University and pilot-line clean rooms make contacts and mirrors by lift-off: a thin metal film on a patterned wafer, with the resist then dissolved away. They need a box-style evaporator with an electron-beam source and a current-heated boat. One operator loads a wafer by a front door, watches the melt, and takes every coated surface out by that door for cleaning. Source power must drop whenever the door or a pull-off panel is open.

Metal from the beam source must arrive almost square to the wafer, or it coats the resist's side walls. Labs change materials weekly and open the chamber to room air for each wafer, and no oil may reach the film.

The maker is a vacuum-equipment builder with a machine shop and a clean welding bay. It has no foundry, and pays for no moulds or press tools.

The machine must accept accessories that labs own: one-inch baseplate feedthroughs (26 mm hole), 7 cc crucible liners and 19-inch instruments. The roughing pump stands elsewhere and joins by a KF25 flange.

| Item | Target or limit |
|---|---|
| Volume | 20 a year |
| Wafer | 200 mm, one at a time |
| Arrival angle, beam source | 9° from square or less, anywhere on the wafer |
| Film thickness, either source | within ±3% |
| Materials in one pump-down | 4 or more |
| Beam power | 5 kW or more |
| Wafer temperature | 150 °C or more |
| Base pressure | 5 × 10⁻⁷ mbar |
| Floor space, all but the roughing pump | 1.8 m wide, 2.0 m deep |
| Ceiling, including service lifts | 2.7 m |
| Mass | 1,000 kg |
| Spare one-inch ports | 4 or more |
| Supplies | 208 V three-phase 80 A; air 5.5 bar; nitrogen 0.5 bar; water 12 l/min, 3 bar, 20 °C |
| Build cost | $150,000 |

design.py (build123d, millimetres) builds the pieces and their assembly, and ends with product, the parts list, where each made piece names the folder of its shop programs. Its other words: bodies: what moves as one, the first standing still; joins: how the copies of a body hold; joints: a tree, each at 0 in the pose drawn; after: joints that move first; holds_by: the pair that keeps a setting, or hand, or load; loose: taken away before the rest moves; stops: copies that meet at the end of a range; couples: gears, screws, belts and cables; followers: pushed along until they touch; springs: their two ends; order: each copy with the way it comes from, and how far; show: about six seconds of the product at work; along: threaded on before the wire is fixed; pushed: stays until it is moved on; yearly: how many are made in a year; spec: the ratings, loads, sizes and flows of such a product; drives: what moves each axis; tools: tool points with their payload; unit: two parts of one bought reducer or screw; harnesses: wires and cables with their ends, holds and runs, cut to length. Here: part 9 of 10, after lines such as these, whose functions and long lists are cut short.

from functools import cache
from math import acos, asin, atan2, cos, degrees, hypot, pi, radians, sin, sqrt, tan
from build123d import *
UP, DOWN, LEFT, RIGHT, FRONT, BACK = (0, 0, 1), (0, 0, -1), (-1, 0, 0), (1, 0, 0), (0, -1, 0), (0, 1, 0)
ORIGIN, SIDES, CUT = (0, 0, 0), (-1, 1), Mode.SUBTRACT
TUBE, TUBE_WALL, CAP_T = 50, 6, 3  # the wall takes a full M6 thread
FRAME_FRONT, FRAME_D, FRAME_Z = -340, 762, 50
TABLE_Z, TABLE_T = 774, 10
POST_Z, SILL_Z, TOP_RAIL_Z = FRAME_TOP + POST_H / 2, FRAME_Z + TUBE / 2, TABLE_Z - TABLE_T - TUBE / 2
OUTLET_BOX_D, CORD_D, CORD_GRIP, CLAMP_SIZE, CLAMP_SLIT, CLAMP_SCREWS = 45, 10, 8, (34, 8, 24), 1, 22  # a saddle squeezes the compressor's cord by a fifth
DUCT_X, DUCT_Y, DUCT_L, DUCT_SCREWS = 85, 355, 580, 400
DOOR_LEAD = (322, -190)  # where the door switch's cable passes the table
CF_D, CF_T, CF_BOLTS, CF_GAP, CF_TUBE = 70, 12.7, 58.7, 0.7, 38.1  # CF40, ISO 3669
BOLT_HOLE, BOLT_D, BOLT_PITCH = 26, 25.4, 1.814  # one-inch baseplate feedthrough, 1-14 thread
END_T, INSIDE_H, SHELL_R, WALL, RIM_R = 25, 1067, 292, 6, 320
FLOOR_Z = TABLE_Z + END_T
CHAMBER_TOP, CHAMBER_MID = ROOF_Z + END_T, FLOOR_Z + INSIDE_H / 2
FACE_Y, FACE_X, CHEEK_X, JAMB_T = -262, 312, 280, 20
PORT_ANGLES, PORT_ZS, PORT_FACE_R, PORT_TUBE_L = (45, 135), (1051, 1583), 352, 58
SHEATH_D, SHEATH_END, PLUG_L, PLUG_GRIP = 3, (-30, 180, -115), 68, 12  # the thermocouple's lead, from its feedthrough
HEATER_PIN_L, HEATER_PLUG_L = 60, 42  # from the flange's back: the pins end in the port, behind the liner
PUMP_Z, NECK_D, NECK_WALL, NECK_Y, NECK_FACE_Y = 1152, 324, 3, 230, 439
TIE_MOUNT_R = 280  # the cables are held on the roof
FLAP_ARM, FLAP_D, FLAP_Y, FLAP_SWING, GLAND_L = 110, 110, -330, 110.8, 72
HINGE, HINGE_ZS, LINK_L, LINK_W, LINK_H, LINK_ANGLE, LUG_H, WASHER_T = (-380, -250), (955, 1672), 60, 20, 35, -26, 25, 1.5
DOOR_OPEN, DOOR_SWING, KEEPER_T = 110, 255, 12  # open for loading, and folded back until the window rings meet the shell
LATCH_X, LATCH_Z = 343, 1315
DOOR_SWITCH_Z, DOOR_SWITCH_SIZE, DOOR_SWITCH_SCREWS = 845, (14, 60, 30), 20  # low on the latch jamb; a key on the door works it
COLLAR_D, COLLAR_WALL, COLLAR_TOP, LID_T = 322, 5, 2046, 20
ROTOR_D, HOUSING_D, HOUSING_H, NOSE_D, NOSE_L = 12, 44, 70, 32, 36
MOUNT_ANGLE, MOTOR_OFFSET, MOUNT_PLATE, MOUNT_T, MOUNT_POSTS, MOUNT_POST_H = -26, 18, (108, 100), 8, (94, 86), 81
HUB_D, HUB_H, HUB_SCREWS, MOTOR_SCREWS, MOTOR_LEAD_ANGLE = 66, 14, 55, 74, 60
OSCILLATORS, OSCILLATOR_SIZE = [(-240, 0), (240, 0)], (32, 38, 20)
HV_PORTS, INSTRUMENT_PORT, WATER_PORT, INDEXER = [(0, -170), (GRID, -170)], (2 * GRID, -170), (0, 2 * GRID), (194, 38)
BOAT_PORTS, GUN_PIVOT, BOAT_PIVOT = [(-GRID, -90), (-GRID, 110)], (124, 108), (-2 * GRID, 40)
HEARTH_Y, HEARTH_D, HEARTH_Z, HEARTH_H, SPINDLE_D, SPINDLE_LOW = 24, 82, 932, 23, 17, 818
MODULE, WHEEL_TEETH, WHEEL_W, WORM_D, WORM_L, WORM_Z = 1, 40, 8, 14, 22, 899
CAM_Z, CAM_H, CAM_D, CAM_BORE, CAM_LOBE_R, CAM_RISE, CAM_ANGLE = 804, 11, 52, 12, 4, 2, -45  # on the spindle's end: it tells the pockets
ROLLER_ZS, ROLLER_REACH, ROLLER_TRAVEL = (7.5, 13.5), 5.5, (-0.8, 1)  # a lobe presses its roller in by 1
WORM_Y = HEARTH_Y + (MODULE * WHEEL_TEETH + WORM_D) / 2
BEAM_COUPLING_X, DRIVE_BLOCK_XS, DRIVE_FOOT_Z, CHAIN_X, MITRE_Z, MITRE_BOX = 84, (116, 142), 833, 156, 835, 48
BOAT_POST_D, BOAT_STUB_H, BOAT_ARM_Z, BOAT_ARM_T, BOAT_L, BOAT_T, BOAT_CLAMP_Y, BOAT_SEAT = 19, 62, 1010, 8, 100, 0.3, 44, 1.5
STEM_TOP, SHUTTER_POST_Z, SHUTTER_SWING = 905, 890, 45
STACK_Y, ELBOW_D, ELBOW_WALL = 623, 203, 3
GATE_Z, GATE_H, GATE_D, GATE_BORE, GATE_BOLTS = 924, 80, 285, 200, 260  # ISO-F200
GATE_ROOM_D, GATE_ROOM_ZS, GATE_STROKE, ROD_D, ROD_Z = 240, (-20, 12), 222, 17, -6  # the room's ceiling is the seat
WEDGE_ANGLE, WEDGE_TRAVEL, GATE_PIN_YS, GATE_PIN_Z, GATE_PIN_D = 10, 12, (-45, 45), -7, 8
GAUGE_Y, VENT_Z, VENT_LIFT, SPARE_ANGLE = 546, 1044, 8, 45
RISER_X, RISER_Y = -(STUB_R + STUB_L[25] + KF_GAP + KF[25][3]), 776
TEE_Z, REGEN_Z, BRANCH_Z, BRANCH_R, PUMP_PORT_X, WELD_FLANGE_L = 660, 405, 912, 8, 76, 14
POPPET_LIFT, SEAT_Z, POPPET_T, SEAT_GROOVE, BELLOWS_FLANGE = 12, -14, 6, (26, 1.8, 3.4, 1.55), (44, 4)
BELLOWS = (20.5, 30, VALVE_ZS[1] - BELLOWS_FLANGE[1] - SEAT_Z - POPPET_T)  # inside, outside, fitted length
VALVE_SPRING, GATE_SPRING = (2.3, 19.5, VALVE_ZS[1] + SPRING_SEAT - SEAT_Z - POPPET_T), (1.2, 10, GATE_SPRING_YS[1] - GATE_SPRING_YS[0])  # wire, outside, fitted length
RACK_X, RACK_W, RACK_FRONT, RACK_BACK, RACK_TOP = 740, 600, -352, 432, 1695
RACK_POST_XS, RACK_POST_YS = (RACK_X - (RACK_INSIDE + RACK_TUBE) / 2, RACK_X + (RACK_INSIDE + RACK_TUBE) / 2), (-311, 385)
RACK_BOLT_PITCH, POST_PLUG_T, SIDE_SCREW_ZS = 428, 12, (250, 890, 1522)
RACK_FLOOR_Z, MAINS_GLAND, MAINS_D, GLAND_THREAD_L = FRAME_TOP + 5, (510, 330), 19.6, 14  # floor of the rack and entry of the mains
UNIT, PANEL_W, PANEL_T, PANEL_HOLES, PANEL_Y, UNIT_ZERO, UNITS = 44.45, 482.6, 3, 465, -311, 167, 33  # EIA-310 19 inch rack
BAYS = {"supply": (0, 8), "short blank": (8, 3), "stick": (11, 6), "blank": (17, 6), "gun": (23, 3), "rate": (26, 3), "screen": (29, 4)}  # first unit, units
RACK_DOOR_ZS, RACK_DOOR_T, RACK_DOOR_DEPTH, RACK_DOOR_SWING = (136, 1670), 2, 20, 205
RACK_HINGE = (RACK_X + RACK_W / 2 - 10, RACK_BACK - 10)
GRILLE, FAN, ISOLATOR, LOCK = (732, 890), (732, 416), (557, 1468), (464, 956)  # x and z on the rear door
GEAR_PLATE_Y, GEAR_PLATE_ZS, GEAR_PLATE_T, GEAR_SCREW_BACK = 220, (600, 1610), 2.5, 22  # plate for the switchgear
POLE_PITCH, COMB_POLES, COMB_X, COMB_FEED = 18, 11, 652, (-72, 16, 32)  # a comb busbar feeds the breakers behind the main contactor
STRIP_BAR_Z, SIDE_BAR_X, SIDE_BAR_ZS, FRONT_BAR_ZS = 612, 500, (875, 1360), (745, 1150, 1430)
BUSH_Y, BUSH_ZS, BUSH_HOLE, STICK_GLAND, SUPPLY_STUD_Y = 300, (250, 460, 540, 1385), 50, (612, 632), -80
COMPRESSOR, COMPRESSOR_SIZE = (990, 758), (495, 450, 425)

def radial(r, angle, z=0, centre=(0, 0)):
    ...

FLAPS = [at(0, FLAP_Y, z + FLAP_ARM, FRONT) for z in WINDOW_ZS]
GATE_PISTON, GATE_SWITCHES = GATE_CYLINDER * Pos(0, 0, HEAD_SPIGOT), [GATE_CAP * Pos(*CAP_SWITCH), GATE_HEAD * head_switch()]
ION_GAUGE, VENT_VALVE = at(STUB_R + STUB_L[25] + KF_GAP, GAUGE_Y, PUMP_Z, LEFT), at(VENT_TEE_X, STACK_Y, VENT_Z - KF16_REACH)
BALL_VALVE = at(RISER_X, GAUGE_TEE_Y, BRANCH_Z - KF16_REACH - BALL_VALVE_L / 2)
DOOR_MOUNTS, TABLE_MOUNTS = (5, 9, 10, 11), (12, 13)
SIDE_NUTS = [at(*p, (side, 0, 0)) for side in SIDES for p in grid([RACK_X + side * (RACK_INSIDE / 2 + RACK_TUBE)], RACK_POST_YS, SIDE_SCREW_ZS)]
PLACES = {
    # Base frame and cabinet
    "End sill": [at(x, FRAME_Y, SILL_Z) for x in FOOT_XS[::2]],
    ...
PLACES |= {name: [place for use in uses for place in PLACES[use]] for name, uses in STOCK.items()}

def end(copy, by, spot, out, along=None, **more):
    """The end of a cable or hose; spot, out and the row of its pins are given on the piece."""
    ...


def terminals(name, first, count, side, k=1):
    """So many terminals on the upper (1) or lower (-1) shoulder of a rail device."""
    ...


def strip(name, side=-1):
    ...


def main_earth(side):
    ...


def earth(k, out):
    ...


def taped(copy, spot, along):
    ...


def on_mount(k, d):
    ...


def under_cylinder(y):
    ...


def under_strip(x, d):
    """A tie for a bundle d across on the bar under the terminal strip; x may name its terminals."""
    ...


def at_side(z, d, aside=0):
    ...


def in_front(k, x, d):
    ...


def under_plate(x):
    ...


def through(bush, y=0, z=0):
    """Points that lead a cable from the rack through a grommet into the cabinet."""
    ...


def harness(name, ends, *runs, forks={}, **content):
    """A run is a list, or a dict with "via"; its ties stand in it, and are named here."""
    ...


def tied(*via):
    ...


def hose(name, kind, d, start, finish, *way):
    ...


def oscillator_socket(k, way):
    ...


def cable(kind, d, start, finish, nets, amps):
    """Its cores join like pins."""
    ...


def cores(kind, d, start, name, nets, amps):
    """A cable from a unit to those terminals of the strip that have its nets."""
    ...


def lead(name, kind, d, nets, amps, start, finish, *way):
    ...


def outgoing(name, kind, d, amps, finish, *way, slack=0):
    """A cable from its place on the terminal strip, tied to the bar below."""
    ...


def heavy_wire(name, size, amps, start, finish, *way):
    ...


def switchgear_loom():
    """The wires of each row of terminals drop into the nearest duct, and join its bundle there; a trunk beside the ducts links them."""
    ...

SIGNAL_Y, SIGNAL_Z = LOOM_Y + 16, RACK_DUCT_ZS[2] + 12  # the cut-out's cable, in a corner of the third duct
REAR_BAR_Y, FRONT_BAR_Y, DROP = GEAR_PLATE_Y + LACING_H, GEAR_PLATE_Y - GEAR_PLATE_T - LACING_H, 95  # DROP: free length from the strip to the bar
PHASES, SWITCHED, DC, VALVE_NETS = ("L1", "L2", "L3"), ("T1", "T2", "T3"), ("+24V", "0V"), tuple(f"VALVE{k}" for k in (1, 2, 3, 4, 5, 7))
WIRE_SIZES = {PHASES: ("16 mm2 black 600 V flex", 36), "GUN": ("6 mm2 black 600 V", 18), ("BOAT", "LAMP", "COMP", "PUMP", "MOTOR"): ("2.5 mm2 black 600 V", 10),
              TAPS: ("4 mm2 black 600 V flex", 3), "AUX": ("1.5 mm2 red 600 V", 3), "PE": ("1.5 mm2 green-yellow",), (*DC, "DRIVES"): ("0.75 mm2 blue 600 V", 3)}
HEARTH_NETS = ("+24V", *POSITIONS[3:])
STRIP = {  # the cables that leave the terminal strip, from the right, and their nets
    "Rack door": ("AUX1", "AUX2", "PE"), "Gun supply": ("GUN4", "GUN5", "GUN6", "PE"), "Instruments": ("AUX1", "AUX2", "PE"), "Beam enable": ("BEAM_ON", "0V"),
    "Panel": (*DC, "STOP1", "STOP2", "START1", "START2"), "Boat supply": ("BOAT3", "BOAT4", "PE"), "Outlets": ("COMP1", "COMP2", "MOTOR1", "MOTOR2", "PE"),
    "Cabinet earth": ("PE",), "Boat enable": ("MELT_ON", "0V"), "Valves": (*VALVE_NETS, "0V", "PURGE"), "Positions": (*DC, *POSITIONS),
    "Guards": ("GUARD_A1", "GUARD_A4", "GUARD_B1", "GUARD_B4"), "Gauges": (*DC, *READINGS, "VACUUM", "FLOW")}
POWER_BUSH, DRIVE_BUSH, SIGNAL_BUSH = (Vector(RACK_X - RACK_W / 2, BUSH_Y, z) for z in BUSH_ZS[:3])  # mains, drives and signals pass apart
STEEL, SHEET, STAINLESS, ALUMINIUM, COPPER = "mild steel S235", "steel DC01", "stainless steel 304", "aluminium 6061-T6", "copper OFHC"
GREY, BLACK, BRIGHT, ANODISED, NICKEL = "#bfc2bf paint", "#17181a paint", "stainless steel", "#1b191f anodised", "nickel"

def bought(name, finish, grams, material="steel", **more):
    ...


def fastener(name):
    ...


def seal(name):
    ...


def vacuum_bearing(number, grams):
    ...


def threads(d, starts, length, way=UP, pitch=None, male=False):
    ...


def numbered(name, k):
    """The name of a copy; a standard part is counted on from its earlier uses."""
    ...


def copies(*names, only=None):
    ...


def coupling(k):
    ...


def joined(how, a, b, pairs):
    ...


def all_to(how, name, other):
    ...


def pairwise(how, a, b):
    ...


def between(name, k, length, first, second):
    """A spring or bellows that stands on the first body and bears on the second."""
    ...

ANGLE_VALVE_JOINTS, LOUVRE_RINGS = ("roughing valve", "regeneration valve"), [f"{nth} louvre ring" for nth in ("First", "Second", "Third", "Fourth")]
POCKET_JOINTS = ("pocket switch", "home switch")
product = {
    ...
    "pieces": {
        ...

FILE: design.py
        "E-clip 9": fastener("DIN6799 9"),
        "Jam nut": bought("jam nut 1-14", BRIGHT, 48, STAINLESS, threads=threads(BOLT_D, ORIGIN, 10, pitch=BOLT_PITCH)),
        "Nut M6": fastener("ISO4032 M6"),
        "O-ring 5.8x1.5": seal("ORING 5.8x1.5"),
        "O-ring 16.7x2": seal("ORING 16.7x2"),
        "O-ring 29.5x3": seal("ORING 29.5x3"),
        "O-ring 35.5x2.5": seal("ORING 35.5x2.5"),
        "Set screw M4x6": fastener("ISO4026 M4x6"),
        "Thin nut M32": bought("thin nut M32x1.5", BRIGHT, 52, STAINLESS, threads=threads(NOSE_D, ORIGIN, 10, pitch=1.5)),
        "Vacuum bearing inner": vacuum_bearing(626, 3),
        "Vacuum bearing outer": vacuum_bearing(626, 5),
        "Vented screw M3x20": fastener("ISO4762 M3x20 vented"),
        "Vented screw M4x12": fastener("ISO7380 M4x12 vented"),
        "Wide washer M6": bought("wide washer M6", BRIGHT, 2.8, STAINLESS),
    },
    "bodies": {
        "frame": [],
        "door": [*copies("Door end", "Door stile", "Door skin", "Door stiffener", "Door seal", "Window tube", "Window flange", "Window seal", "Window glass", "Window ring",
            "Window screw", "Flap gland", "Flap seal", "Flap washer", "Door lug", "Hinge link", "Hinge keeper", "Keeper screw", "Keeper washer", "Handle post", "Handle bar", "Latch keeper", "Switch key"),
            *copies("Hinge pin", "Hinge washer", "Hinge clip", only=[3, 4]), *copies("Cover glass", "Glass clip", "Window cushion", "Liner tab", "Door liner"),
            *copies("Liner stud", "Liner nut", only=range(9, 13)), *copies("Stem bush", only=[4, 5])],
        "lower flap": [*copies("Flap lever", "Lever set screw"), "Flap shaft-1", "Window flap-1", "Flap clip-1"],
        "upper flap": ["Flap shaft-2", "Window flap-2", "Flap clip-2"],
        "latch": [*copies("Latch pawl")],
        "holder": [*copies("Rotor bearing inner", "Bearing sleeve", "Rotor clip", "Rotor shaft", "Rotation motor shaft", "Jaw coupling", "Jaw set screw", "Holder hub", "Holder cross screw", "Holder spider",
            "Holder post", "Wafer ring", "Wafer")],
        **{f"{source.lower()} shutter": [*copies(f"{source} shutter post", f"{source} shutter arm", f"{source} shutter disc"), *copies("Shutter arm screw", only=[k, k + 2]), *coupling(k),
            *copies("Shutter stem", "Stem collar", "Collar set screw", "Actuator shaft", "Shutter post screw", "Shutter hub", only=[k])] for k, source in enumerate(("Gun", "Boat"), 1)},
        "indexer": [*copies("Indexer stem", "Indexer motor shaft", "Mitre input"), *coupling(3)],
        "worm": [*copies("Drive bearing inner", "Drive shaft", "Worm", "Worm bearing inner"), *coupling(4), *copies("Sprocket", "Sprocket set screw", only=[1])],
        "chain shaft": [*copies("Mitre output"), *copies("Sprocket", "Sprocket set screw", only=[2])],
        "hearth": [*copies("Hearth", "Crucible", "Charge", "Hearth spindle", "Hearth bearing inner", "Worm wheel", "Wheel set screw", "Pocket cam", "Cam set screw")],
        **{name: [f"Switch roller-{k}"] for k, name in enumerate(POCKET_JOINTS, 1)},
        "gate carriage": [*copies("Gate carriage", "Carriage glide", "Gate spring", "Gate rod", "Gate piston", "Piston magnet"), "Piston seal-1"],
        "gate": copies("Gate", "Gate seal", "Gate pin", "Wedge shoe"),
        **{name: copies("Poppet", "Poppet seal", "Valve piston", "Valve piston seal", only=[k]) for k, name in enumerate(ANGLE_VALVE_JOINTS, 1)},
        "vent valve": [*copies("Vent valve stem")],
        "gauge valve": [*copies("Ball valve lever")],
        "rack door": [*copies("Rack door", "Rack hinge bush", "Outlet grille", "Filter fan", "Grille screw", "Isolator bezel", "Lock plate", "Handle screw"), "Earth stud-3", numbered("Earth nut", 3),
                      *copies("Tie mount", only=DOOR_MOUNTS)],
        "isolator": [*copies("Isolator handle")],
        "isolator shaft": [*copies("Isolator shaft")],
        "rack lock": [*copies("Lock lever", "Lock cam", "Lock cam washer", "Lock cam screw")],
        "compressor": [*copies("Helium compressor", "Compressor front")],
    },
    "joins": [
        # The base frame and the skins' hangers are MIG welded.
        *joined("weld", "Front sill", "End sill", [(1, 1), (1, 2)]),
        ["Front sill-1", "Middle sill-1", "weld"],
        *joined("weld", "Rear sill", "End sill", [(1, 1), (1, 2)]),
        ["Rear sill-1", "Middle sill-1", "weld"],
        *joined("weld", "Corner post", "Top rail", [(1, 1), (2, 2), (3, 1), (4, 2)]),
        *joined("weld", "Corner post", "End sill", [(1, 1), (3, 1)]),
        ["Corner post-2", "Front sill-1", "weld"], ["Corner post-4", "Rear sill-1", "weld"],
        *joined("weld", "Cross rail", "Top rail", [(1, 1), (1, 2), (2, 1), (2, 2)]),
        *joined("weld", "Tube cap", "End sill", [(1, 1), (2, 1), (3, 2), (4, 2)]),
        *joined("weld", "Tube cap", "Top rail", [(5, 1), (6, 1), (7, 2), (8, 2)]),
        *joined("weld", "Foot boss", "End sill", [(1, 1), (2, 1), (5, 2), (6, 2)]),
        *joined("weld", "Foot boss", "Middle sill", [(3, 1), (4, 1)]),
        *joined("weld", "Table", "Top rail", [(1, 1), (1, 2)]),
        *joined("weld", "Table", "Cross rail", [(1, 1), (1, 2)]),
        *joined("weld", "Skin hanger", "Front skin", [(1, 1), (2, 1), (3, 1), (4, 1)]),
        *joined("weld", "Skin hanger", "Side skin", [(5, 1), (6, 1), (7, 1), (8, 1)]),
        *pairwise("snap", "Skin grommet", "Skin hanger"), *pairwise("snap", "Skin grommet", "Skin stud"),
        *joined("snap", "Recessed pull", "Front skin", [(1, 1), (2, 1)]),
        *joined("snap", "Recessed pull", "Side skin", [(3, 1), (4, 1)]),
        *[["Outlet cord-1", copy, "clamp"] for copy in copies("Outlet box", "Cord saddle", "Compressor outlet")],
        # Chamber and door are TIG welded: sealed inside, stitched outside.
        ["Chamber shell-1", "Chamber floor-1", "weld"],
        ["Chamber shell-1", "Chamber roof-1", "weld"],
        *joined("weld", "Chamber rib", "Chamber floor", [(1, 1), (2, 1)]),
        *joined("weld", "Chamber rib", "Chamber roof", [(1, 1), (2, 1)]),
        *joined("weld", "Chamber cheek", "Chamber floor", [(1, 1), (2, 1)]),
        *joined("weld", "Chamber cheek", "Chamber roof", [(1, 1), (2, 1)]),
        ["Hinge jamb-1", "Chamber floor-1", "weld"],
        ["Hinge jamb-1", "Chamber roof-1", "weld"],
        ["Latch jamb-1", "Chamber floor-1", "weld"],
        ["Latch jamb-1", "Chamber roof-1", "weld"],
        *joined("weld", "Chamber cheek", "Chamber rib", [(1, 1), (2, 2)]),
        ["Chamber cheek-1", "Hinge jamb-1", "weld"],
        ["Chamber cheek-2", "Latch jamb-1", "weld"],
        *joined("weld", "Chamber rib", "Chamber shell", [(1, 1), (2, 1)]),
        ["Pump neck-1", "Chamber shell-1", "weld"],
        *joined("weld", "Port tube", "Chamber shell", [(1, 1), (2, 1), (3, 1), (4, 1)]),
        *joined("weld", "Liner stud", "Chamber shell", [(1, 1), (2, 1), (3, 1), (4, 1)]),
        *joined("weld", "Liner stud", "Chamber roof", [(5, 1), (6, 1), (7, 1), (8, 1)]),
        *joined("weld", "Liner stud", "Liner tab", [(9, 1), (10, 2), (11, 3), (12, 4)]),
        *joined("weld", "Liner tab", "Door stile", [(1, 1), (2, 1), (3, 2), (4, 2)]),
        *joined("press", "Stem bush", "Flap gland", [(4, 1), (5, 2)]),
        ["Neck flange-1", "Pump neck-1", "weld"],
        ["Baffle ring-1", "Pump neck-1", "weld"],
        *joined("weld", "Long baffle slat", "Baffle ring", [(1, 1), (2, 1), (3, 1)]),
        *joined("weld", "Short baffle slat", "Baffle ring", [(1, 1), (2, 1)]),
        *joined("weld", "Port flange", "Port tube", [(1, 1), (2, 2), (3, 3), (4, 4)]),
        *joined("weld", "Chamber lug", "Hinge jamb", [(1, 1), (2, 1)]),
        *joined("weld", "Door skin", "Door end", [(1, 1), (1, 2)]),
        *joined("weld", "Door stile", "Door end", [(1, 1), (1, 2), (2, 1), (2, 2)]),
        *joined("weld", "Door stile", "Door skin", [(1, 1), (2, 1)]),
        ["Door stiffener-1", "Door skin-1", "weld"],
        ["Switch key-1", "Door stile-2", "weld"],
        *joined("weld", "Window tube", "Door skin", [(1, 1), (2, 1)]),
        *joined("weld", "Flap gland", "Door skin", [(1, 1), (2, 1)]),
        *joined("weld", "Window flange", "Window tube", [(1, 1), (2, 2)]),
        *joined("weld", "Door lug", "Door stile", [(1, 1), (2, 1)]),
        *joined("weld", "Hinge keeper", "Door stile", [(1, 1), (2, 1)]),
        *joined("weld", "Handle post", "Door stile", [(1, 2), (2, 2)]),
        ["Latch keeper-1", "Door stile-2", "weld"],
        *joined("weld", "Handle bar", "Handle post", [(1, 1), (1, 2)]),
        *joined("weld", "Window flap", "Flap shaft", [(1, 1), (2, 2)]),
        ["Collar tube-1", "Collar flange-1", "weld"],
        ["Collar tube-1", "Collar lid-1", "weld"],
        ["Holder hub-1", "Holder spider-1", "weld"],
        *all_to("rests", "Holder post", "Holder spider-1"),
        ["Wafer-1", "Wafer ring-1", "rests"],
        *joined("press", "Rotor bearing inner", "Rotor shaft", [(1, 1), (2, 1)]),
        *all_to("glue", "Crystal oscillator", "Chamber roof-1"),  # by adhesive pads
        ["Thermocouple plug-1", "Heater feedthrough-1", "crimp"],
        # The water tubes' crimps are the swaged ferrules of compression fittings
        *joined("crimp", "Sensor water tube", "Crystal head", [(1, 1), (2, 1), (3, 2), (4, 2)]),
        ["Hearth-1", "Hearth spindle-1", "braze"],
        ["Gun supply tube-1", "Water union-1", "braze"],
        *[[copy, "Gun cooler-1", "braze"] for copy in copies("Gun supply tube", "Gun return tube")],
        ["Gun return tube-1", "Water union-1", "braze"],
        ["Gun supply tube-1", "Water feedthrough-1", "crimp"],
        ["Gun return tube-1", "Water feedthrough-1", "crimp"],
        *joined("press", "Stem bush", "Stem housing", [(1, 1), (2, 2), (3, 3)]),
        *joined("rests", "Crucible", "Hearth", [(1, 1), (2, 1), (3, 1), (4, 1)]),
        *joined("rests", "Charge", "Crucible", [(1, 1), (2, 2), (3, 3), (4, 4)]),
        ["Lead tab-1", "Deck-1", "weld"], *[[clip, f"Chamber {wall}-1", "weld"] for clip, wall in zip(copies("Lead clip"), ("shell", "shell", "roof", "roof", "floor", "floor"))],
        *joined("magnet", "Gun magnet", "Pole plate", [(1, 1), (1, 2)]),
        *joined("press", "Hearth bearing inner", "Hearth spindle", [(1, 1), (2, 1)]),
        *joined("press", "Worm bearing inner", "Worm", [(1, 1), (2, 1)]),
        *joined("press", "Drive bearing inner", "Drive shaft", [(1, 1), (2, 1)]),
        *all_to("press", "Coil core", "Coil can-1"), ["Coil lead tube-1", "Coil can-1", "press"], *pairwise("glue", "Sweep winding", "Coil core"),  # wound on the core and cemented
        ["Gun shutter disc-1", "Shutter hub-1", "weld"],
        ["Boat shutter disc-1", "Shutter hub-2", "weld"],
        # Elbow, spool and roughing pipes are TIG welded.
        ["Reducing flange-1", "Elbow inlet-1", "weld"],
        ["Elbow outlet-1", "Elbow inlet-1", "weld"],
        *joined("weld", "KF25 stub", "Elbow inlet", [(1, 1), (2, 1)]),
        ["Stack flange-1", "Elbow outlet-1", "weld"],
        *joined("weld", "Stack flange", "Spool tube", [(2, 1), (3, 1)]),
        ["Bonnet half-1", "Bonnet half-2", "weld"], *all_to("weld", "Bonnet half", "Bonnet flange-1"), *joined("weld", "Gate actuator head", "Bonnet half", [(1, 1), (1, 2)]),
        *all_to("press", "Gate pin", "Gate-1"), *all_to("press", "Wedge shoe", "Gate-1"), *all_to("press", "Carriage glide", "Gate carriage-1"),
        ["Cylinder pin-1", "Gate actuator head-1", "press"],
        *[[*pair, "press"] for pair in zip(copies("Terminal boot"), copies("High voltage feedthrough") + 2 * copies("Filament transformer"))],
        ["Rod bush-1", "Gate actuator head-1", "press"], ["Piston magnet-1", "Gate piston-1", "glue"],
        *[[copy, "Cryopump vessel-1", "weld"] for copy in ("Stack flange-4", "Cryopump base-1", "Relief valve-1")],
        ["Purge tube-1", "Cryopump base-1", "weld"],
        ["Cold head-1", "Cryopump base-1", "weld"], ["Regeneration elbow-1", "Cryopump base-1", "weld"], ["Pipe flange-11", "Regeneration elbow-1", "weld"],
        *[[copy, "Louvre cross-1", "braze"] for copy in copies(*LOUVRE_RINGS)],
        *pairwise("glue", "Charcoal pad", "Cryopanel"),
        *joined("weld", "Valve port", "Angle valve body", [(1, 1), (2, 1), (3, 2), (4, 2)]), *pairwise("weld", "Valve bellows", "Bellows flange"),
        ["KF16 stub-3", "Elbow inlet-1", "weld"],
        *joined("weld", "KF16 stub", "Elbow outlet", [(1, 1), (2, 1)]),
        ["KF16 stub-4", "Riser pipe-1", "weld"],
        *joined("weld", "Pipe flange", "Top pipe", [(1, 1), (2, 1)]),
        *joined("weld", "Pipe flange", "Riser pipe", [(3, 1), (4, 1)]),
        *joined("weld", "Pipe flange", "Drop pipe", [(5, 1), (6, 1)]),
        *joined("weld", "Pipe flange", "Bottom pipe", [(7, 1), (8, 1)]),
        *joined("weld", "Pipe flange", "Cross pipe", [(9, 1), (10, 1)]),
        *joined("clamp", "KF25 clamp", "Pipe flange", [(1, 1), (2, 2), (3, 3), (4, 4), (5, 5), (6, 6), (7, 7), (8, 8), (9, 9), (10, 10)]),
        *joined("clamp", "KF25 clamp", "KF25 stub", [(11, 1), (13, 2)]),
        *joined("clamp", "KF25 clamp", "Valve port", [(1, 2), (8, 4), (11, 1), (12, 3)]),
        *joined("clamp", "KF25 clamp", "KF25 elbow", [(2, 1), (4, 1), (5, 2), (7, 2)]),
        *joined("clamp", "KF25 clamp", "KF25 tee", [(3, 1), (6, 1), (9, 1)]),
        ["KF25 clamp-10", "KF25 blank-1", "clamp"],
        ["KF25 clamp-12", "Pipe flange-11", "clamp"],
        ["KF25 clamp-13", "Ion gauge-1", "clamp"],
        *joined("clamp", "KF16 clamp", "KF16 stub", [(1, 1), (2, 2), (3, 3), (4, 4)]),
        *joined("clamp", "KF16 clamp", "KF16 tee", [(1, 1), (4, 2), (5, 1), (6, 1), (7, 2), (8, 2)]),
        *joined("clamp", "KF16 clamp", "KF16 blank", [(2, 1), (3, 2)]),
        ["KF16 clamp-6", "Vacuum switch-1", "clamp"],
        ["KF16 clamp-5", "Vent valve-1", "clamp"],
        ["KF16 clamp-8", "Foreline gauge-1", "clamp"],
        *joined("clamp", "KF16 clamp", "Ball valve", [(7, 1), (9, 1)]),
        ["KF16 clamp-9", "Pirani gauge-1", "clamp"],
        # The rack's frame, bezel and hinges are MIG welded.
        *joined("weld", "Rack cross rail", "Rack post", [(1, 1), (1, 3), (2, 1), (2, 3), (3, 2), (3, 4), (4, 2), (4, 4)]),
        *joined("weld", "Rack side rail", "Rack post", [(1, 1), (1, 2), (2, 1), (2, 2), (3, 1), (3, 2), (4, 1), (4, 2), (5, 3), (5, 4), (6, 3), (6, 4), (7, 3), (7, 4), (8, 3), (8, 4)]),
        *joined("weld", "Panel rail", "Rack post", [(1, 1), (2, 3)]),
        *joined("weld", "Rack hinge plate", "Rack post", [(1, 4), (2, 4)]),
        ["Lock keeper-1", "Rack post-2", "weld"],
        *joined("crimp", "Rivet nut", "Rack post", [(k + 1, k // len(SIDE_SCREW_ZS) + 1) for k in range(len(SIDE_NUTS))]),
        *joined("crimp", "Rivet nut", "Rack side rail", enumerate((3, 4, 7, 8), len(SIDE_NUTS) + 1)),
        *pairwise("weld", "Post plug", "Rack post"),
        *joined("weld", "Rack floor", "Rack cross rail", [(1, 1), (1, 3)]), *joined("weld", "Rack floor", "Rack side rail", [(1, 1), (1, 5)]),
        *joined("weld", "Rack shelf", "Rack cross rail", [(1, 1), (1, 3)]),
        *joined("weld", "Bezel rail", "Rack cross rail", [(1, 1), (2, 2)]),
        *joined("weld", "Bezel stile", "Bezel rail", [(1, 1), (1, 2), (2, 1), (2, 2)]),
        *joined("weld", "Rack hinge bush", "Rack door", [(1, 1), (2, 1)]),
        *joined("press", "Rack hinge pin", "Rack hinge plate", [(1, 1), (2, 2)]),
        ["Gun breaker-1", "DIN rail-1", "snap"],
        *joined("snap", "Branch breaker", "DIN rail", [(1, 1), (2, 1), (3, 1), (4, 1), (5, 1)]),
        ["Main contactor-1", "DIN rail-1", "snap"],
        ["Control supply-1", "DIN rail-2", "snap"],
        ["Lamp thyristor-1", "DIN rail-2", "snap"],
        ["Rotation drive-1", "DIN rail-2", "snap"],
        ["Indexer drive-1", "DIN rail-2", "snap"],
        *all_to("snap", "Safety relay", "DIN rail-2"), [numbered("Source contactor", 1), "DIN rail-3", "snap"], [numbered("Source contactor", 2), "DIN rail-2", "snap"],
        ["PLC-1", "DIN rail-3", "snap"],
        [numbered("Pump contactor", 1), "DIN rail-3", "snap"],
        ["Terminal strip-1", "DIN rail-4", "snap"],
        ["Stick guard-1", "Stick holster-1", "rests"],
        ["Tie mount-4", "Rack post-4", "glue"], *joined("glue", "Tie mount", "Left rack side", [(k, 1) for k in (6, 7, 8, 14)]),
        *joined("glue", "Tie mount", "Rack door", [(k, 1) for k in DOOR_MOUNTS]), *joined("glue", "Tie mount", "Table", [(k, 1) for k in TABLE_MOUNTS]),
        ["Earth stud-1", "Chamber floor-1", "weld"], ["Earth stud-2", "Cabinet floor-1", "weld"], ["Earth stud-3", "Rack door-1", "weld"],
    ],
    "joints": [
        {"name": "latch", "type": "hinge", "on": "frame", "moves": "latch", "at": [LATCH_X, FACE_Y, LATCH_Z], "axis": FRONT, "range": [0, 90], "holds_by": ["Latch body-1", "Latch pawl-1"]},
        {"name": "door", "type": "hinge", "on": "frame", "moves": "door", "at": [*HINGE, HINGE_ZS[0]], "axis": DOWN, "range": [0, DOOR_SWING], "after": {"latch": 90}, "holds_by": "hand"},
        *[{"name": name, "type": "hinge", "on": "door", "moves": name, "at": list(place.position), "axis": FRONT, "range": [-FLAP_SWING, FLAP_SWING], "holds_by": [f"Flap washer-{k}", f"Flap clip-{k}"]}
          for k, name, place in zip((1, 2), ("lower flap", "upper flap"), FLAPS)],
        {"name": "rotation", "type": "hinge", "on": "frame", "moves": "holder", "at": [0, 0, COLLAR_TOP], "axis": UP},
        {"name": "hearth", "type": "hinge", "on": "frame", "moves": "hearth", "at": [0, HEARTH_Y, HEARTH_Z], "axis": UP},
        *[{"name": name, "type": "slide", "on": "frame", "moves": name, "at": list(place.position), "axis": radial(-1, CAM_ANGLE), "range": list(ROLLER_TRAVEL)}
          for name, place in zip(POCKET_JOINTS, PLACES["Switch roller"])],
        {"name": "worm", "type": "hinge", "on": "frame", "moves": "worm", "at": [0, WORM_Y, WORM_Z], "axis": RIGHT},
        {"name": "chain shaft", "type": "hinge", "on": "frame", "moves": "chain shaft", "at": [*INDEXER, MITRE_Z], "axis": RIGHT},
        {"name": "indexer", "type": "hinge", "on": "frame", "moves": "indexer", "at": [*INDEXER, FLOOR_Z], "axis": UP},
        # The shutters' end stops and end switches lie inside their actuators
        {"name": "gun shutter", "type": "hinge", "on": "frame", "moves": "gun shutter", "at": [*GUN_PIVOT, FLOOR_Z], "axis": UP, "range": [-SHUTTER_SWING, 0]},
        {"name": "boat shutter", "type": "hinge", "on": "frame", "moves": "boat shutter", "at": [*BOAT_PIVOT, FLOOR_Z], "axis": DOWN, "range": [0, SHUTTER_SWING]},
        {"name": "gate", "type": "slide", "on": "frame", "moves": "gate carriage", "at": list(GATE_PISTON.position), "axis": BACK, "range": [0, GATE_STROKE]},
        {"name": "gate wedge", "type": "slide", "on": "gate carriage", "moves": "gate", "at": [0, STACK_Y, GATE_Z + GATE_PIN_Z], "axis": [0, *radial(-1, WEDGE_ANGLE)[:2]], "range": [0, WEDGE_TRAVEL]},
        {"name": "roughing valve", "type": "slide", "on": "frame", "moves": "roughing valve", "at": [RISER_X, GAUGE_Y, PUMP_Z], "axis": LEFT, "range": [0, POPPET_LIFT]},
        {"name": "regeneration valve", "type": "slide", "on": "frame", "moves": "regeneration valve", "at": [0, RISER_Y, REGEN_Z], "axis": BACK, "range": [0, POPPET_LIFT]},
        {"name": "vent valve", "type": "slide", "on": "frame", "moves": "vent valve", "at": list((VENT_VALVE * Pos(0, 0, -60)).position), "axis": BACK, "range": [0, VENT_LIFT]},
        {"name": "gauge valve", "type": "hinge", "on": "frame", "moves": "gauge valve", "at": list(BALL_VALVE.position), "axis": LEFT, "range": [0, 90], "holds_by": ["Ball valve-1", "Ball valve lever-1"]},
        {"name": "rack door", "type": "hinge", "on": "frame", "moves": "rack door", "at": [*RACK_HINGE, RACK_DOOR_ZS[0]], "axis": DOWN, "range": [0, RACK_DOOR_SWING], "after": {"rack lock": 90}, "holds_by": "hand"},

        {"name": "rack lock", "type": "hinge", "on": "rack door", "moves": "rack lock", "at": [LOCK[0], RACK_BACK, LOCK[1]], "axis": FRONT, "range": [0, 90], "holds_by": ["Lock plate-1", "Lock lever-1"]},
        {"name": "isolator", "type": "hinge", "on": "rack door", "moves": "isolator", "at": [ISOLATOR[0], RACK_BACK, ISOLATOR[1]], "axis": FRONT, "range": [0, 90], "holds_by": ["Isolator bezel-1", "Isolator handle-1"]},
        {"name": "isolator shaft", "type": "hinge", "on": "frame", "moves": "isolator shaft", "at": [ISOLATOR[0], GEAR_PLATE_Y + 72, ISOLATOR[1]], "axis": FRONT, "range": [0, 90], "holds_by": ["Isolator switch-1", "Isolator shaft-1"]},
        {"name": "compressor", "type": "slide", "on": "frame", "moves": "compressor", "at": [*COMPRESSOR, 0], "axis": BACK, "range": [0, 600], "loose": True},  # it has no guide: it only stands there, and is pulled back for service
    ],
    "stops": [
        {"joint": "door", "at": DOOR_SWING, "between": ["Window ring-1", "Chamber shell-1"]},
        {"joint": "lower flap", "at": FLAP_SWING, "between": ["Window flap-1", "Door stiffener-1"]},
        {"joint": "upper flap", "at": FLAP_SWING, "between": ["Window flap-2", "Door end-2"]},
        *[{"joint": name, "at": travel, "between": [f"Switch roller-{k}", "Pocket switch-1"]} for k, name in enumerate(POCKET_JOINTS, 1) for travel in ROLLER_TRAVEL],
        {"joint": "gate", "at": 0, "between": ["Gate piston-1", "Gate actuator head-1"]},
        {"joint": "gate", "at": GATE_STROKE, "between": ["Gate piston-1", "Gate cylinder cap-1"]},
        *[{"joint": name, "at": lift, "between": copies(*pair, only=[k])} for k, name in enumerate(ANGLE_VALVE_JOINTS, 1)
          for lift, pair in ((0, ("Poppet", "Angle valve body")), (POPPET_LIFT, ("Valve piston", "Valve cover")))],
    ],
    "followers": [{"joint": "gate wedge", "between": [numbered("Gate pin", 1), "Gate valve body-1"], "toward": 1},
                  *[{"joint": name, "between": [f"Switch roller-{k}", "Pocket cam-1"], "toward": 1} for k, name in enumerate(POCKET_JOINTS, 1)],
                  {"joint": "isolator shaft", "between": ["Isolator shaft-1", "Isolator handle-1"], "pushed": True}],
    "springs": [
        between("Gate spring", 1, GATE_SPRING[2], "gate", "gate carriage"),
        *[between(piece, k, sizes[2], name, "frame") for k, name in enumerate(ANGLE_VALVE_JOINTS, 1) for piece, sizes in (("Valve spring", VALVE_SPRING), ("Valve bellows", BELLOWS))],
    ],
    "couples": [
        {"follows": "chain shaft", "drive": "indexer", "ratio": -1, "between": ["Mitre output-1", "Mitre input-1"], "unit": True},
        {"follows": "worm", "drive": "chain shaft", "between": ["Sprocket-1", "Sprocket-2"], "belt": "Chain-1"},
        {"follows": "hearth", "drive": "worm", "ratio": 1 / WHEEL_TEETH, "between": ["Worm wheel-1", "Worm-1"]},
    ],
    "drives": [
        {"joint": "rotation", "by": ["Rotation motor-1", "Rotation motor shaft-1"], "rated": 4.5, "peak": 7, "speed": 120, "brake": False},
        {"joint": "indexer", "by": ["Indexer motor-1", "Indexer motor shaft-1"], "rated": 0.3, "peak": 0.4, "speed": 600, "brake": False},
        *[{"joint": name, "by": [f"Shutter actuator-{k}", f"Actuator shaft-{k}"], "rated": 0.9, "peak": 0.9, "speed": 90, "brake": False} for k, name in ((1, "gun shutter"), (2, "boat shutter"))],
        {"joint": "gate", "by": ["Gate actuator head-1", "Gate piston-1"], "rated": 1400, "peak": 1500, "speed": 110, "brake": False},
        *[{"joint": name, "by": [f"Valve cylinder-{k}", f"Valve piston-{k}"], "rated": 200, "peak": 200, "speed": 60, "brake": False} for k, name in enumerate(ANGLE_VALVE_JOINTS, 1)],
        {"joint": "vent valve", "by": ["Vent valve-1", "Vent valve stem-1"], "rated": 200, "peak": 200, "speed": 60, "brake": False},
    ],
    # Supply: 208 V, three phases and earth, 80 A, by the isolator and the main contactor, which the stop button drops through the safety relay.
    #   A comb busbar feeds the gun breaker and the first four branch breakers; the fifth is fed from the isolator's tap-off terminals.
    #   Gun breaker 32 A, by the first source contactor: gun supply, 8 kV 0.75 A, by a screened cable to the filament transformer (12 V 40 A) and both high-voltage feedthroughs.
    #   Branch breakers 16 A: by the second source contactor, 1 boat thyristor and transformer (5 V 400 A; the boat takes 300) and 2 lamp thyristor (two lamps, 9.6 A); 3 compressor outlet (10 A);
    #   4 pump contactor, roughing pump socket (6 A) and rotation drive (90 V 0.5 A); 5 control supply, gun and rate controllers, and fan.
    #   The stop button cuts all drives: the rotation by the main contactor; the indexer and the PLC's valve outputs by the safety relay's second contact (DRIVES). Gate, valves and shutters then shut.
    #   Second safety relay: door and skin switches in two channels, and the cut-out on the collar's lid, drop both source contactors, whose mirror contacts it watches.
    #   Control supply 24 V 10 A: PLC, touchscreen, indexer drive (2 A), air valve bank, purge valve, gauges, safety relay and interlock board.
    #   A 3.15 A fuse terminal guards the thin 24 V cables that leave the strip.
    #   PLC inputs: gauges, cold head diode, thermocouple, end switches of gate and shutters, indexer encoder, and the twin switch on the hearth's cam.
    #   The PLC homes the hearth at each start, counts the lobes from there, and commands the beam only while a pocket is centred.
    #   The crystals go by oscillators and coax to the rate controllers; the first sets the beam by the gun controller, the second the boat by its thyristor.
    #   Interlock board: the PLC's commands for beam, boat and lamps pass only with door and skins shut, vacuum reached and water flowing.
    #   Earth: the mains' 16 mm2 land on a terminal of their own, which feeds the chamber's stud and, by the rail and the strip, the studs on the cabinet's floor and the rack's door.
    # Air 5.5 bar by the regulator to the valve bank: gate (two tubes), roughing, regeneration and vent valves, and both shutters, each by two meter-out throttles.
    # Nitrogen 0.5 bar to the vent valve, and by the purge valve to the cryopump. Water 3 bar: one way through the hearth, one through crystals and boat posts.
    "harnesses": [
        harness("Earthing lead",
                {"stick": end("Stick tip-1", "lead", (6, 0, -200), (0.8, 0, 0.6)),
                 "supply": end("Gun supply-1", "ring M6", (STICK_GLAND[0] - RACK_X, BAYS["supply"][1] * UNIT / 2 - 2, PANEL_Y - SUPPLY_STUD_Y), UP, BACK)},
                {"via": ["stick", 835, [585, -366, 628], [630, -366, 642], [690, -362, 596], [755, -356, 508], [808, -352, 430], [782, -350, 380], [718, -348, 372], [640, -346, 416],
                         [600, -346, 490], [604, -348, 570], [611, -343, 618], "panel"], "dressed": True}, ["panel", 270, "supply"],
                forks={"panel": {"by": numbered("Lead grommet", 1), "at": [STICK_GLAND[0], PANEL_Y - PANEL_T / 2, STICK_GLAND[1]], "along": BACK}},
                wires=[["PE", "stick.1", "supply.1", "16 mm2 grey flex"]]),
        harness("Roof",
                {"motor": end("Rotation motor-1", "lead", radial(38, MOTOR_LEAD_ANGLE, 146, (MOTOR_OFFSET, 0)), radial(1, MOTOR_LEAD_ANGLE)),
                 **{f"crystal{k}": oscillator_socket(k, BACK) for k in (1, 2)},
                 **{f"rate{k}": end(f"Rate controller-{k}", "BNC", (-60, 0, -200), DOWN) for k in (1, 2)}, "drive": terminals("Rotation drive", 1, 3, 1),
                 "cut-out": end("Thermal cut-out-1", "lead", (0, 8, 6), BACK), "relay": terminals("Safety relay", 5, 2, -1, 2)},
                ["motor", 545, [85, 38, 2325], [120, 75, 2150], [145, 125, 1990], "fork"],
                ["cut-out", 290, [55, 165, COLLAR_TOP + 4], [115, 185, 1970], [150, 165, 1918], "fork"], ["rack", 235, [490, 326, 1366], [520, 332, 1290], "bar"],
                {"via": ["bar", 0, "bar end"], "dressed": True},
                {"via": ["bar end", 0, [SIDE_BAR_X + 9, REAR_BAR_Y + 2.5, SIGNAL_Z], [535, REAR_BAR_Y + 2.5, SIGNAL_Z], [560, SIGNAL_Y, SIGNAL_Z], [947, SIGNAL_Y, SIGNAL_Z], [947, 345, SIGNAL_Z], [947, 345, 1051], "relay"],
                 "dressed": True, "in": "Rack duct-3"},
                ["crystal1", 560, [-215, 140, 1896], [-60, 245, 1896], [100, 185, 1905], "fork"],
                ["crystal2", 70, taped("Chamber roof-1", (212, 108, CHAMBER_TOP + 2), radial(1, 135)), 100, [172, 140, 1900], "fork"],
                ["fork", 37, "roof"], tied("roof", 770, [246, 240, 1860], [252, 205, PORT_ZS[1]], [285, 225, 1420], [385, BUSH_Y - 20, BUSH_ZS[3] - 10], "rack"),
                ["rack", 470, [490, 322, 1372], [600, 345, 1340], [750, 345, 1190], "drive"],
                ["rack", 148, [474, 270, 1365], "side"], ["side", 330, [470, 60, 1345], [540, -20, 1355], "rate1"], ["side", 525, [490, 70, 1345], [640, 30, 1340], [780, -30, 1360], "rate2"],
                forks={"fork": {"at": radial(TIE_MOUNT_R - 25, PORT_ANGLES[0], CHAMBER_TOP + 14), "along": radial(1, PORT_ANGLES[0])},
                       "roof": on_mount(1, 11), "side": on_mount(8, 5), "bar": at_side(1200, 4, 9), "bar end": at_side(1078, 4, 9),
                       "rack": {"at": [RACK_POST_XS[0] - 14, BUSH_Y + 10, BUSH_ZS[3] - 10], "along": radial(1, 20)}},
                cables=[cable("3x0.75 black cable", 6.5, "motor", "drive", ("A1", "A2", "PE"), 0.5), cable("2x0.25 grey cable", 4, "cut-out", "relay", ("COOL1", "COOL2"), 0.1),
                        *[{"kind": "grey coax", "d": 2.8, "from": f"crystal{k}", "to": f"rate{k}"} for k in (1, 2)]]),
        *[hose(f"Crystal {k}", "grey coax", 2.8, end(f"Crystal head-{k}", "SMA", (0, -7, -END_T - 20), DOWN), oscillator_socket(k, FRONT), 150, [x, -110, CHAMBER_TOP + 70]) for k, (x, _) in enumerate(OSCILLATORS, 1)],
        lead("Lamp supply", "2x1.5 black cable", 6.6, ("H1", "H2"), 9.6, end("Heater feedthrough-1", "lead", (3, 0, -CF_T - HEATER_PLUG_L), DOWN), terminals("Lamp thyristor", 1, 2, 1),
             500, [325, 345, 1560], [385, 345, 1440], [440, BUSH_Y + 10, BUSH_ZS[3] + 6], [500, 335, 1375], at_side(1290, 6.6, 10), 275, [580, 350, 1170]),
        lead("Thermocouple", "2x0.25 yellow thermocouple cable", 3.5, ("TC+", "TC-"), 0, end("Thermocouple plug-1", "lead", (0, 0, -PLUG_L), DOWN), terminals("PLC", 23, 2, -1),
             1235, [290, 330, 1150], [305, 345, 1000], [375, 440, 820], [345, 460, 700], [335, 420, 668], [350, 330, 600],
             [440, BUSH_Y - 8, BUSH_ZS[2] + 12], [505, 335, 600], at_side(720, 3.5, 9), 57, at_side(776, 3.5, 9), 125),
        harness("Gauges",
                {"ion": end("Ion gauge-1", "lead", (0, -5, -186), DOWN), "switch": end("Vacuum switch-1", "lead", (0, 0, -92), DOWN),
                 "foreline": end("Foreline gauge-1", "lead", (0, 0, -86), DOWN), "pirani": end("Pirani gauge-1", "lead", (0, -31, -63), FRONT),
                 "flow": end("Flow switch-1", "lead", (-69, 0, 2), DOWN), "diode": end("Cold head-1", "lead", (58, -30, -25), RIGHT),
                 "open": end("Gate switch-1", "lead", (-30, -15, 8), FRONT), "shut": end("Gate switch-2", "lead", (-42, 0, 8), LEFT), "strip": strip("Gauges")},
                ["ion", 600, [375, 546, 1110], [385, 530, 850], [345, 510, 690], "fork"],
                ["switch", 1010, [200, 615, 1195], [220, 600, 1080], [215, 570, 700], [250, 540, 500], [310, 520, 600], "fork"],
                ["foreline", 1300, [-220, 845, 1060], [-245, 790, 900], [-215, 640, 660], [-90, 480, 520], [100, 465, 505], [280, 505, 600], "fork"],
                ["pirani", 1110, [-180, 930, 680], [-135, 895, 640], [-130, 640, 520], [-90, 500, 480], [60, 450, 470], [270, 500, 570], "fork"],
                ["flow", 550, [255, 580, 245], [225, 540, 290], [290, 510, 560], "fork"], ["diode", 430, [160, 580, 440], [290, 520, 590], "fork"],
                ["shut", 760, [75, 960, 790], [240, 660, 640], "fork"],
                ["open", 135, under_cylinder(1190), 131, under_cylinder(1060), 790, [70, 950, 770], [255, 665, 625], "fork"],
                tied("fork", 460, [324, 380, 640], [360, 315, 565], [440, BUSH_Y + 3, BUSH_ZS[2]], under_strip("Gauges", 16), DROP, "strip"),
                forks={"fork": {"at": [322, 450, 650], "along": FRONT}},
                cables=[cores("4x0.25 grey cable", 5.3, "ion", "Gauges", (*DC, "ION", "ION_ON"), 0.7), cores("2x0.25 grey cable", 4, "switch", "Gauges", ("+24V", "VACUUM"), 0.1),
                        cores("3x0.25 yellow cable", 4.3, "foreline", "Gauges", (*DC, "FORELINE"), 0.1), cores("3x0.25 green cable", 5, "pirani", "Gauges", (*DC, "PIRANI"), 0.1),
                        cores("2x0.25 grey cable", 4.5, "flow", "Gauges", ("+24V", "FLOW"), 0.1), cores("2x0.25 grey cable", 4, "diode", "Gauges", ("COLD", "0V"), 0.1),
                        *[cores("2x0.25 black cable", 3.5, name, "Gauges", ("+24V", f"GATE_{name.upper()}"), 0.1) for name in ("open", "shut")]]),
        # The mains come up through the rack's floor
        harness("Mains", {"site": {"by": "open", "at": [*MAINS_GLAND, 30], "out": UP}, "isolator": end("Isolator switch-1", "ferrule", (0, 38, 72), UP, RIGHT, pitch=23), "earth": main_earth(1)},
                {"via": ["site", 0, {"by": "Mains gland-1", "at": [*MAINS_GLAND, RACK_FLOOR_Z - 9], "along": UP}, 0, [*MAINS_GLAND, 140], [SIDE_BAR_X - 4, 335, 210], "fork"], "dressed": True, "cover": "sleeve"},
                {"via": ["fork", 0, [512, 345, 722], [527, 320, 722], "earth"], "dressed": True},
                {"via": ["fork", 0, [SIDE_BAR_X - 4, 335, 700], *[step for z in (800, 1050, 1250, 1440) for step in (at_side(z, 17.4, -4), 0)], [SIDE_BAR_X - 4, 315, 1470],
                         [505, 365, 1506], [ISOLATOR[0], 365, ISOLATOR[1] + 38], "isolator"], "dressed": True, "cover": "sleeve"},
                forks={"fork": {"at": [SIDE_BAR_X - 4, 335, 660], "along": UP}},
                wires=[*[[net, f"site.{k}", f"isolator.{k}", "25 mm2 black 600 V flex", 36] for k, net in enumerate(PHASES, 1)], ["PE", "site.4", "earth.1", "16 mm2 green-yellow flex"]]),
        switchgear_loom(),
        harness("Busbar feed", {"contactor": terminals("Main contactor", 1, 3, -1), "comb": end("Comb busbar-1", "ferrule", COMB_FEED, UP, RIGHT, pitch=POLE_PITCH)},
                {"via": ["contactor", 0, [887, 372, 1241], [724, 372, 1323], "comb"], "dressed": True, "cover": "ties"},
                wires=[[net, f"contactor.{k}", f"comb.{k}", *WIRE_SIZES[PHASES]] for k, net in enumerate(SWITCHED, 1)]),
        outgoing("Gun supply", "4x4 black cable", 11.5, 18, end("Gun supply-1", "lead", (150, -60, -560), DOWN), 385, slack=2),
        outgoing("Beam enable", "2x0.25 grey cable", 4, 0.1, end("Gun supply-1", "lead", (120, 160, -560), DOWN), 146),
        outgoing("Boat supply", "3x1.5 grey cable", 7.1, 10, end("Boat thyristor-1", "lead", (-18, -95, 24), FRONT), 1170, [760, 300, 380], [620, 305, 270], *through(POWER_BUSH, 2, 12), [320, 310, 275], [240, 355, 400]),
        outgoing("Outlets", "5x1.5 grey cable", 8.6, 10, end("Outlet box-1", "lead", (-20, 0, -OUTLET_BOX_D), DOWN), 1385, [670, 300, 330], *through(POWER_BUSH, 9, -8), [290, DUCT_Y, 235], [-150, DUCT_Y, 230], [-235, 315, 300]),
        lead("Outlet tail", "3x2.5 green cable", CORD_D, ("COMP1", "COMP2", "PE"), 10, end("Outlet box-1", "lead", (10, 10, -OUTLET_BOX_D), DOWN), end("Outlet cord-1", "lead", (0, -OUTLET_BOX_D - 5, 0), FRONT), 145),
        heavy_wire("Cabinet earth", "6 mm2 green-yellow flex", 0, strip("Cabinet earth"), earth(2, BACK), DROP, under_strip("Cabinet earth", 5), 850, [640, 290, 330], *through(POWER_BUSH, -6, -13)),
        heavy_wire("Chamber earth", "10 mm2 green-yellow flex", 0, main_earth(-1), earth(1, LEFT), DROP, under_strip(548, 6), 840, *through(DRIVE_BUSH, 0, 10), [120, 250, 600], [70, 200, 720]),
        outgoing("Boat enable", "2x0.25 grey cable", 4, 0.1, end("Boat thyristor-1", "lead", (0, -95, 12), FRONT), 680, *through(SIGNAL_BUSH, 10, -8)),
        harness("Valves", {"strip": strip("Valves"), "bank": end("Air valve bank-1", "lead", (19, 0, 8), RIGHT), "purge": end("Purge valve-1", "lead", (-11, -30, 22), LEFT)},
                tied("strip", DROP, under_strip("Valves", 10), 385, *through(SIGNAL_BUSH, 13, 2), "fork"), ["fork", 75, "bank"], ["fork", 525, [150, 345, 580], "purge"],
                forks={"fork": {"at": [365, 320, 548], "along": LEFT}},
                cables=[cores("7x0.25 grey cable", 6, "bank", "Valves", STRIP["Valves"][:7], 0.3), cores("2x0.25 grey cable", 4, "purge", "Valves", ("PURGE", "0V"), 0.1)]),
        harness("Positions",
                {"strip": strip("Positions"), **{f"shutter{k}": end(f"Shutter actuator-{k}", "lead", (0, 0, 58), UP) for k in (1, 2)}, "encoder": end("Indexer motor-1", "lead", (0, 0, 98), UP),
                 "hearth": end("Instrument feedthrough-1", "lead", (0, 7, -70), DOWN)},
                tied("strip", DROP, under_strip("Positions", 10), 435, *through(SIGNAL_BUSH, -8, -10), "fork"),
                ["fork", 450, [280, 90, 530], "shutter1"], ["fork", 790, [330, 20, 510], [0, 20, 520], "shutter2"], ["fork", 370, "encoder"], ["fork", 520, [330, 0, 545], [220, -135, 620], "hearth"],
                forks={"fork": on_mount(14, 10)},
                cables=[*[cores("2x0.25 grey cable", 4, f"shutter{k}", "Positions", ("+24V", f"SHUTTER{k}"), 0.1) for k in (1, 2)],
                        cores("3x0.25 grey cable", 4.3, "encoder", "Positions", (*DC, "POCKET"), 0.1), cores("3x0.25 grey cable", 4.3, "hearth", "Positions", HEARTH_NETS, 0.1)]),
        harness("Rack door", {"strip": strip("Rack door"), "fan": end("Filter fan-1", "lead", (-85, 110, -12), LEFT), "earth": earth(3, FRONT)},
                {"via": ["strip", DROP, under_strip("Rack door", 11), 205, [960, 350, 515], on_mount(4, 11), 300, [960, 385, 680], "door"], "cover": "spiral"},
                ["door", 140, [945, 420, 830], on_mount(9, 5), 96, on_mount(10, 5), 96, on_mount(11, 5), 125, "fan"], ["door", 90, "earth"], forks={"door": on_mount(5, 11)},
                cables=[cores("2x0.5 black flex cable", 5, "fan", "Rack door", ("AUX1", "AUX2"), 0.2)], wires=[["PE", "strip.3", "earth.1", "4 mm2 green-yellow flex"]]),
        harness("Instruments",
                {"strip": strip("Instruments"), "gun": end("Gun controller-1", "lead", (150, 0, -330), DOWN), **{f"rate{k}": end(f"Rate controller-{k}", "lead", (60, 0, -200), DOWN) for k in (1, 2)}},
                tied("strip", DROP, under_strip("Instruments", 12.5), 370, under_plate(880), in_front(1, 880, 12.5), 410, "fork"),
                ["fork", 175, "gun"], ["fork", 485, [800, 70, 1360], "rate1"], ["fork", 430, [905, 70, 1355], "rate2"], forks={"fork": in_front(2, 880, 12.5)},
                cables=[cores("3x0.75 black cable", 6, name, "Instruments", STRIP["Instruments"], 1) for name in ("gun", "rate1", "rate2")]),
        harness("Panel",
                {"strip": strip("Panel"), "screen": end("Touchscreen-1", "lead", (40, -30, -50), DOWN),
                 "start": end("Start button-1", "screw", (0, 0, -45), DOWN, RIGHT, pitch=10), "stop": end("Stop button base-1", "screw", (0, 0, -45), DOWN, RIGHT, pitch=10)},
                tied("strip", DROP, under_strip("Panel", 10.4), 370, under_plate(824), in_front(1, 824, 10.4), 410, in_front(2, 824, 10.4), 285, "fork"),
                ["fork", 495, "screen"], ["fork", 475, "start"], ["fork", 480, "stop"], forks={"fork": in_front(3, 824, 10.4)},
                cables=[cores("2x0.5 grey cable", 5, name, "Panel", STRIP["Panel"][k:k + 2], 0.5) for name, k in (("screen", 0), ("stop", 2), ("start", 4))]),
        hose("Screen link", "Cat6", 5.5, end("PLC-1", "RJ45", (-115, 0, 45), LEFT), end("Touchscreen-1", "RJ45", (-40, -30, -50), DOWN),
             380, [835, 310, 880], [830, 350, 780], under_strip(810, 5.5), 370, under_plate(810), in_front(1, 810, 5.5), 410, in_front(2, 810, 5.5), 320, in_front(3, 700, 5.5), 455),
        hose("Beam power", "grey coax", 2.8, end("Rate controller-1", "BNC", (0, 0, -200), DOWN), end("Gun controller-1", "BNC", (-90, 30, -330), DOWN), 290, [640, 60, 1360], [650, 100, 1320]),
        hose("Gun control", "12x0.25 grey screened cable", 7, end("Gun controller-1", "D-sub 15", (0, -20, -330), DOWN, RIGHT), end("Gun supply-1", "D-sub 15", (0, BAYS["supply"][1] * UNIT / 2 - 2, -440), BACK, RIGHT),
             135, in_front(2, RACK_X, 7), 410, in_front(1, RACK_X, 7), 200),
        hose("Boat power", "grey coax", 2.8, end("Rate controller-2", "BNC", (0, 0, -200), DOWN), end("Boat thyristor-1", "BNC", (-37, -60, 24), LEFT),
             485, [760, 90, 1350], in_front(2, 620, 2.8), 410, in_front(1, 620, 2.8), 670, under_plate(570), *through(SIGNAL_BUSH, 8, 14), [320, 360, 640]),
        harness("Guards", {"strip": strip("Guards"), "door": end("Door switch-1", "screw", (DOOR_SWITCH_SIZE[0] / 2, DOOR_SWITCH_SIZE[1] - 12, -DOOR_SWITCH_SIZE[2] / 2), DOWN, BACK, pitch=5), **{f"skin{k}": end(f"Skin switch-{k}", "lead", (0, 14, -8), BACK) for k in (1, 2)}},
                *[{"via": via, "cover": "grey sleeve"} for via in (
                    ["strip", DROP, under_strip("Guards", 4), 690, *through(SIGNAL_BUSH, 0, 15), [350, 200, 620], "fork"],
                    ["fork", 148, [385, -10, 700], on_mount(12, 4), 72, on_mount(13, 4), 105, [*DOOR_LEAD, TABLE_Z - 5], "door"],
                    ["fork", 600, [385, -130, 700], [320, -270, 725], "rail1"], ["rail1", 145, [60, -260, 715], "skin1"], ["rail1", 375, "rail2"], ["rail2", 420, [-305, -240, 725], [-300, 0, 710], "skin2"])],
                forks={"fork": on_mount(3, 4), **{f"rail{k}": taped("Cross rail-1", (x, FRAME_FRONT + TUBE + 2.5, TOP_RAIL_Z), LEFT) for k, x in ((1, 120), (2, -250))}},
                wires=[[f"GUARD_{channel}{k}", a, b, "0.25 mm2 blue", 0.1] for channel, into, out in (("A", 1, 2), ("B", 3, 4))
                       for k, (a, b) in enumerate(((f"strip.{into}", f"door.{into}"), (f"door.{out}", f"skin1.{into}"), (f"skin1.{out}", f"skin2.{into}"), (f"skin2.{out}", f"strip.{out}")), 1)]),
        lead("High voltage", "3x1.5 red screened cable 10 kV", 10, ("HV", "FILAMENT1", "FILAMENT2"), 3, end("Gun supply-1", "lead", (-100, -95, -560), DOWN), end("Filament transformer-1", "screw", (40, 85, 150), BACK, RIGHT, pitch=20),
             740, [590, 335, 250], *through(POWER_BUSH, -9), [250, 170, 250]),
        heavy_wire("Left cathode", "16 mm2 red silicone", 40, end("Filament transformer-1", "screw", (-35, 0, 255), UP), end("High voltage feedthrough-1", "screw", (0, 0, -128), DOWN), 370),
        heavy_wire("Right cathode", "16 mm2 red silicone", 40, end("Filament transformer-1", "screw", (35, 0, 255), UP), end("High voltage feedthrough-2", "screw", (0, 0, -128), DOWN), 350),
        lead("Sweep", "4x0.5 grey screened cable", 6, ("LAT+", "LAT-", "LONG+", "LONG-"), 1.5, end("Gun controller-1", "lead", (-150, 0, -330), DOWN), end("Instrument feedthrough-1", "lead", (0, 0, -70), DOWN),
             175, in_front(2, 590, 6), 410, in_front(1, 590, 6), 1190, under_plate(565), [545, 280, 500], *through(DRIVE_BUSH, -9, -4), [290, 100, 500], [215, -150, 620]),
        lead("Boat primary", "3x1.5 grey cable", 7.1, ("PRIMARY1", "PRIMARY2", "PE"), 10, end("Boat thyristor-1", "lead", (18, -95, 24), FRONT), end("Boat transformer-1", "lead", (40, 85, 120), BACK), 650, [130, 360, 500], [-60, 280, 260]),
        heavy_wire("Boat front", "150 mm2 black silicone flex", 300, end("Boat transformer-1", "screw", (-35, 0, 215), UP), end("Boat feedthrough-1", "screw", (-BOAT_POST_D / 2, 0, -82), LEFT), 490, [-185, -80, 630]),
        heavy_wire("Boat rear", "150 mm2 black silicone flex", 300, end("Boat transformer-1", "screw", (35, 0, 215), UP), end("Boat feedthrough-2", "screw", (-BOAT_POST_D / 2, 0, -82), LEFT), 460, [-180, 112, 630]),
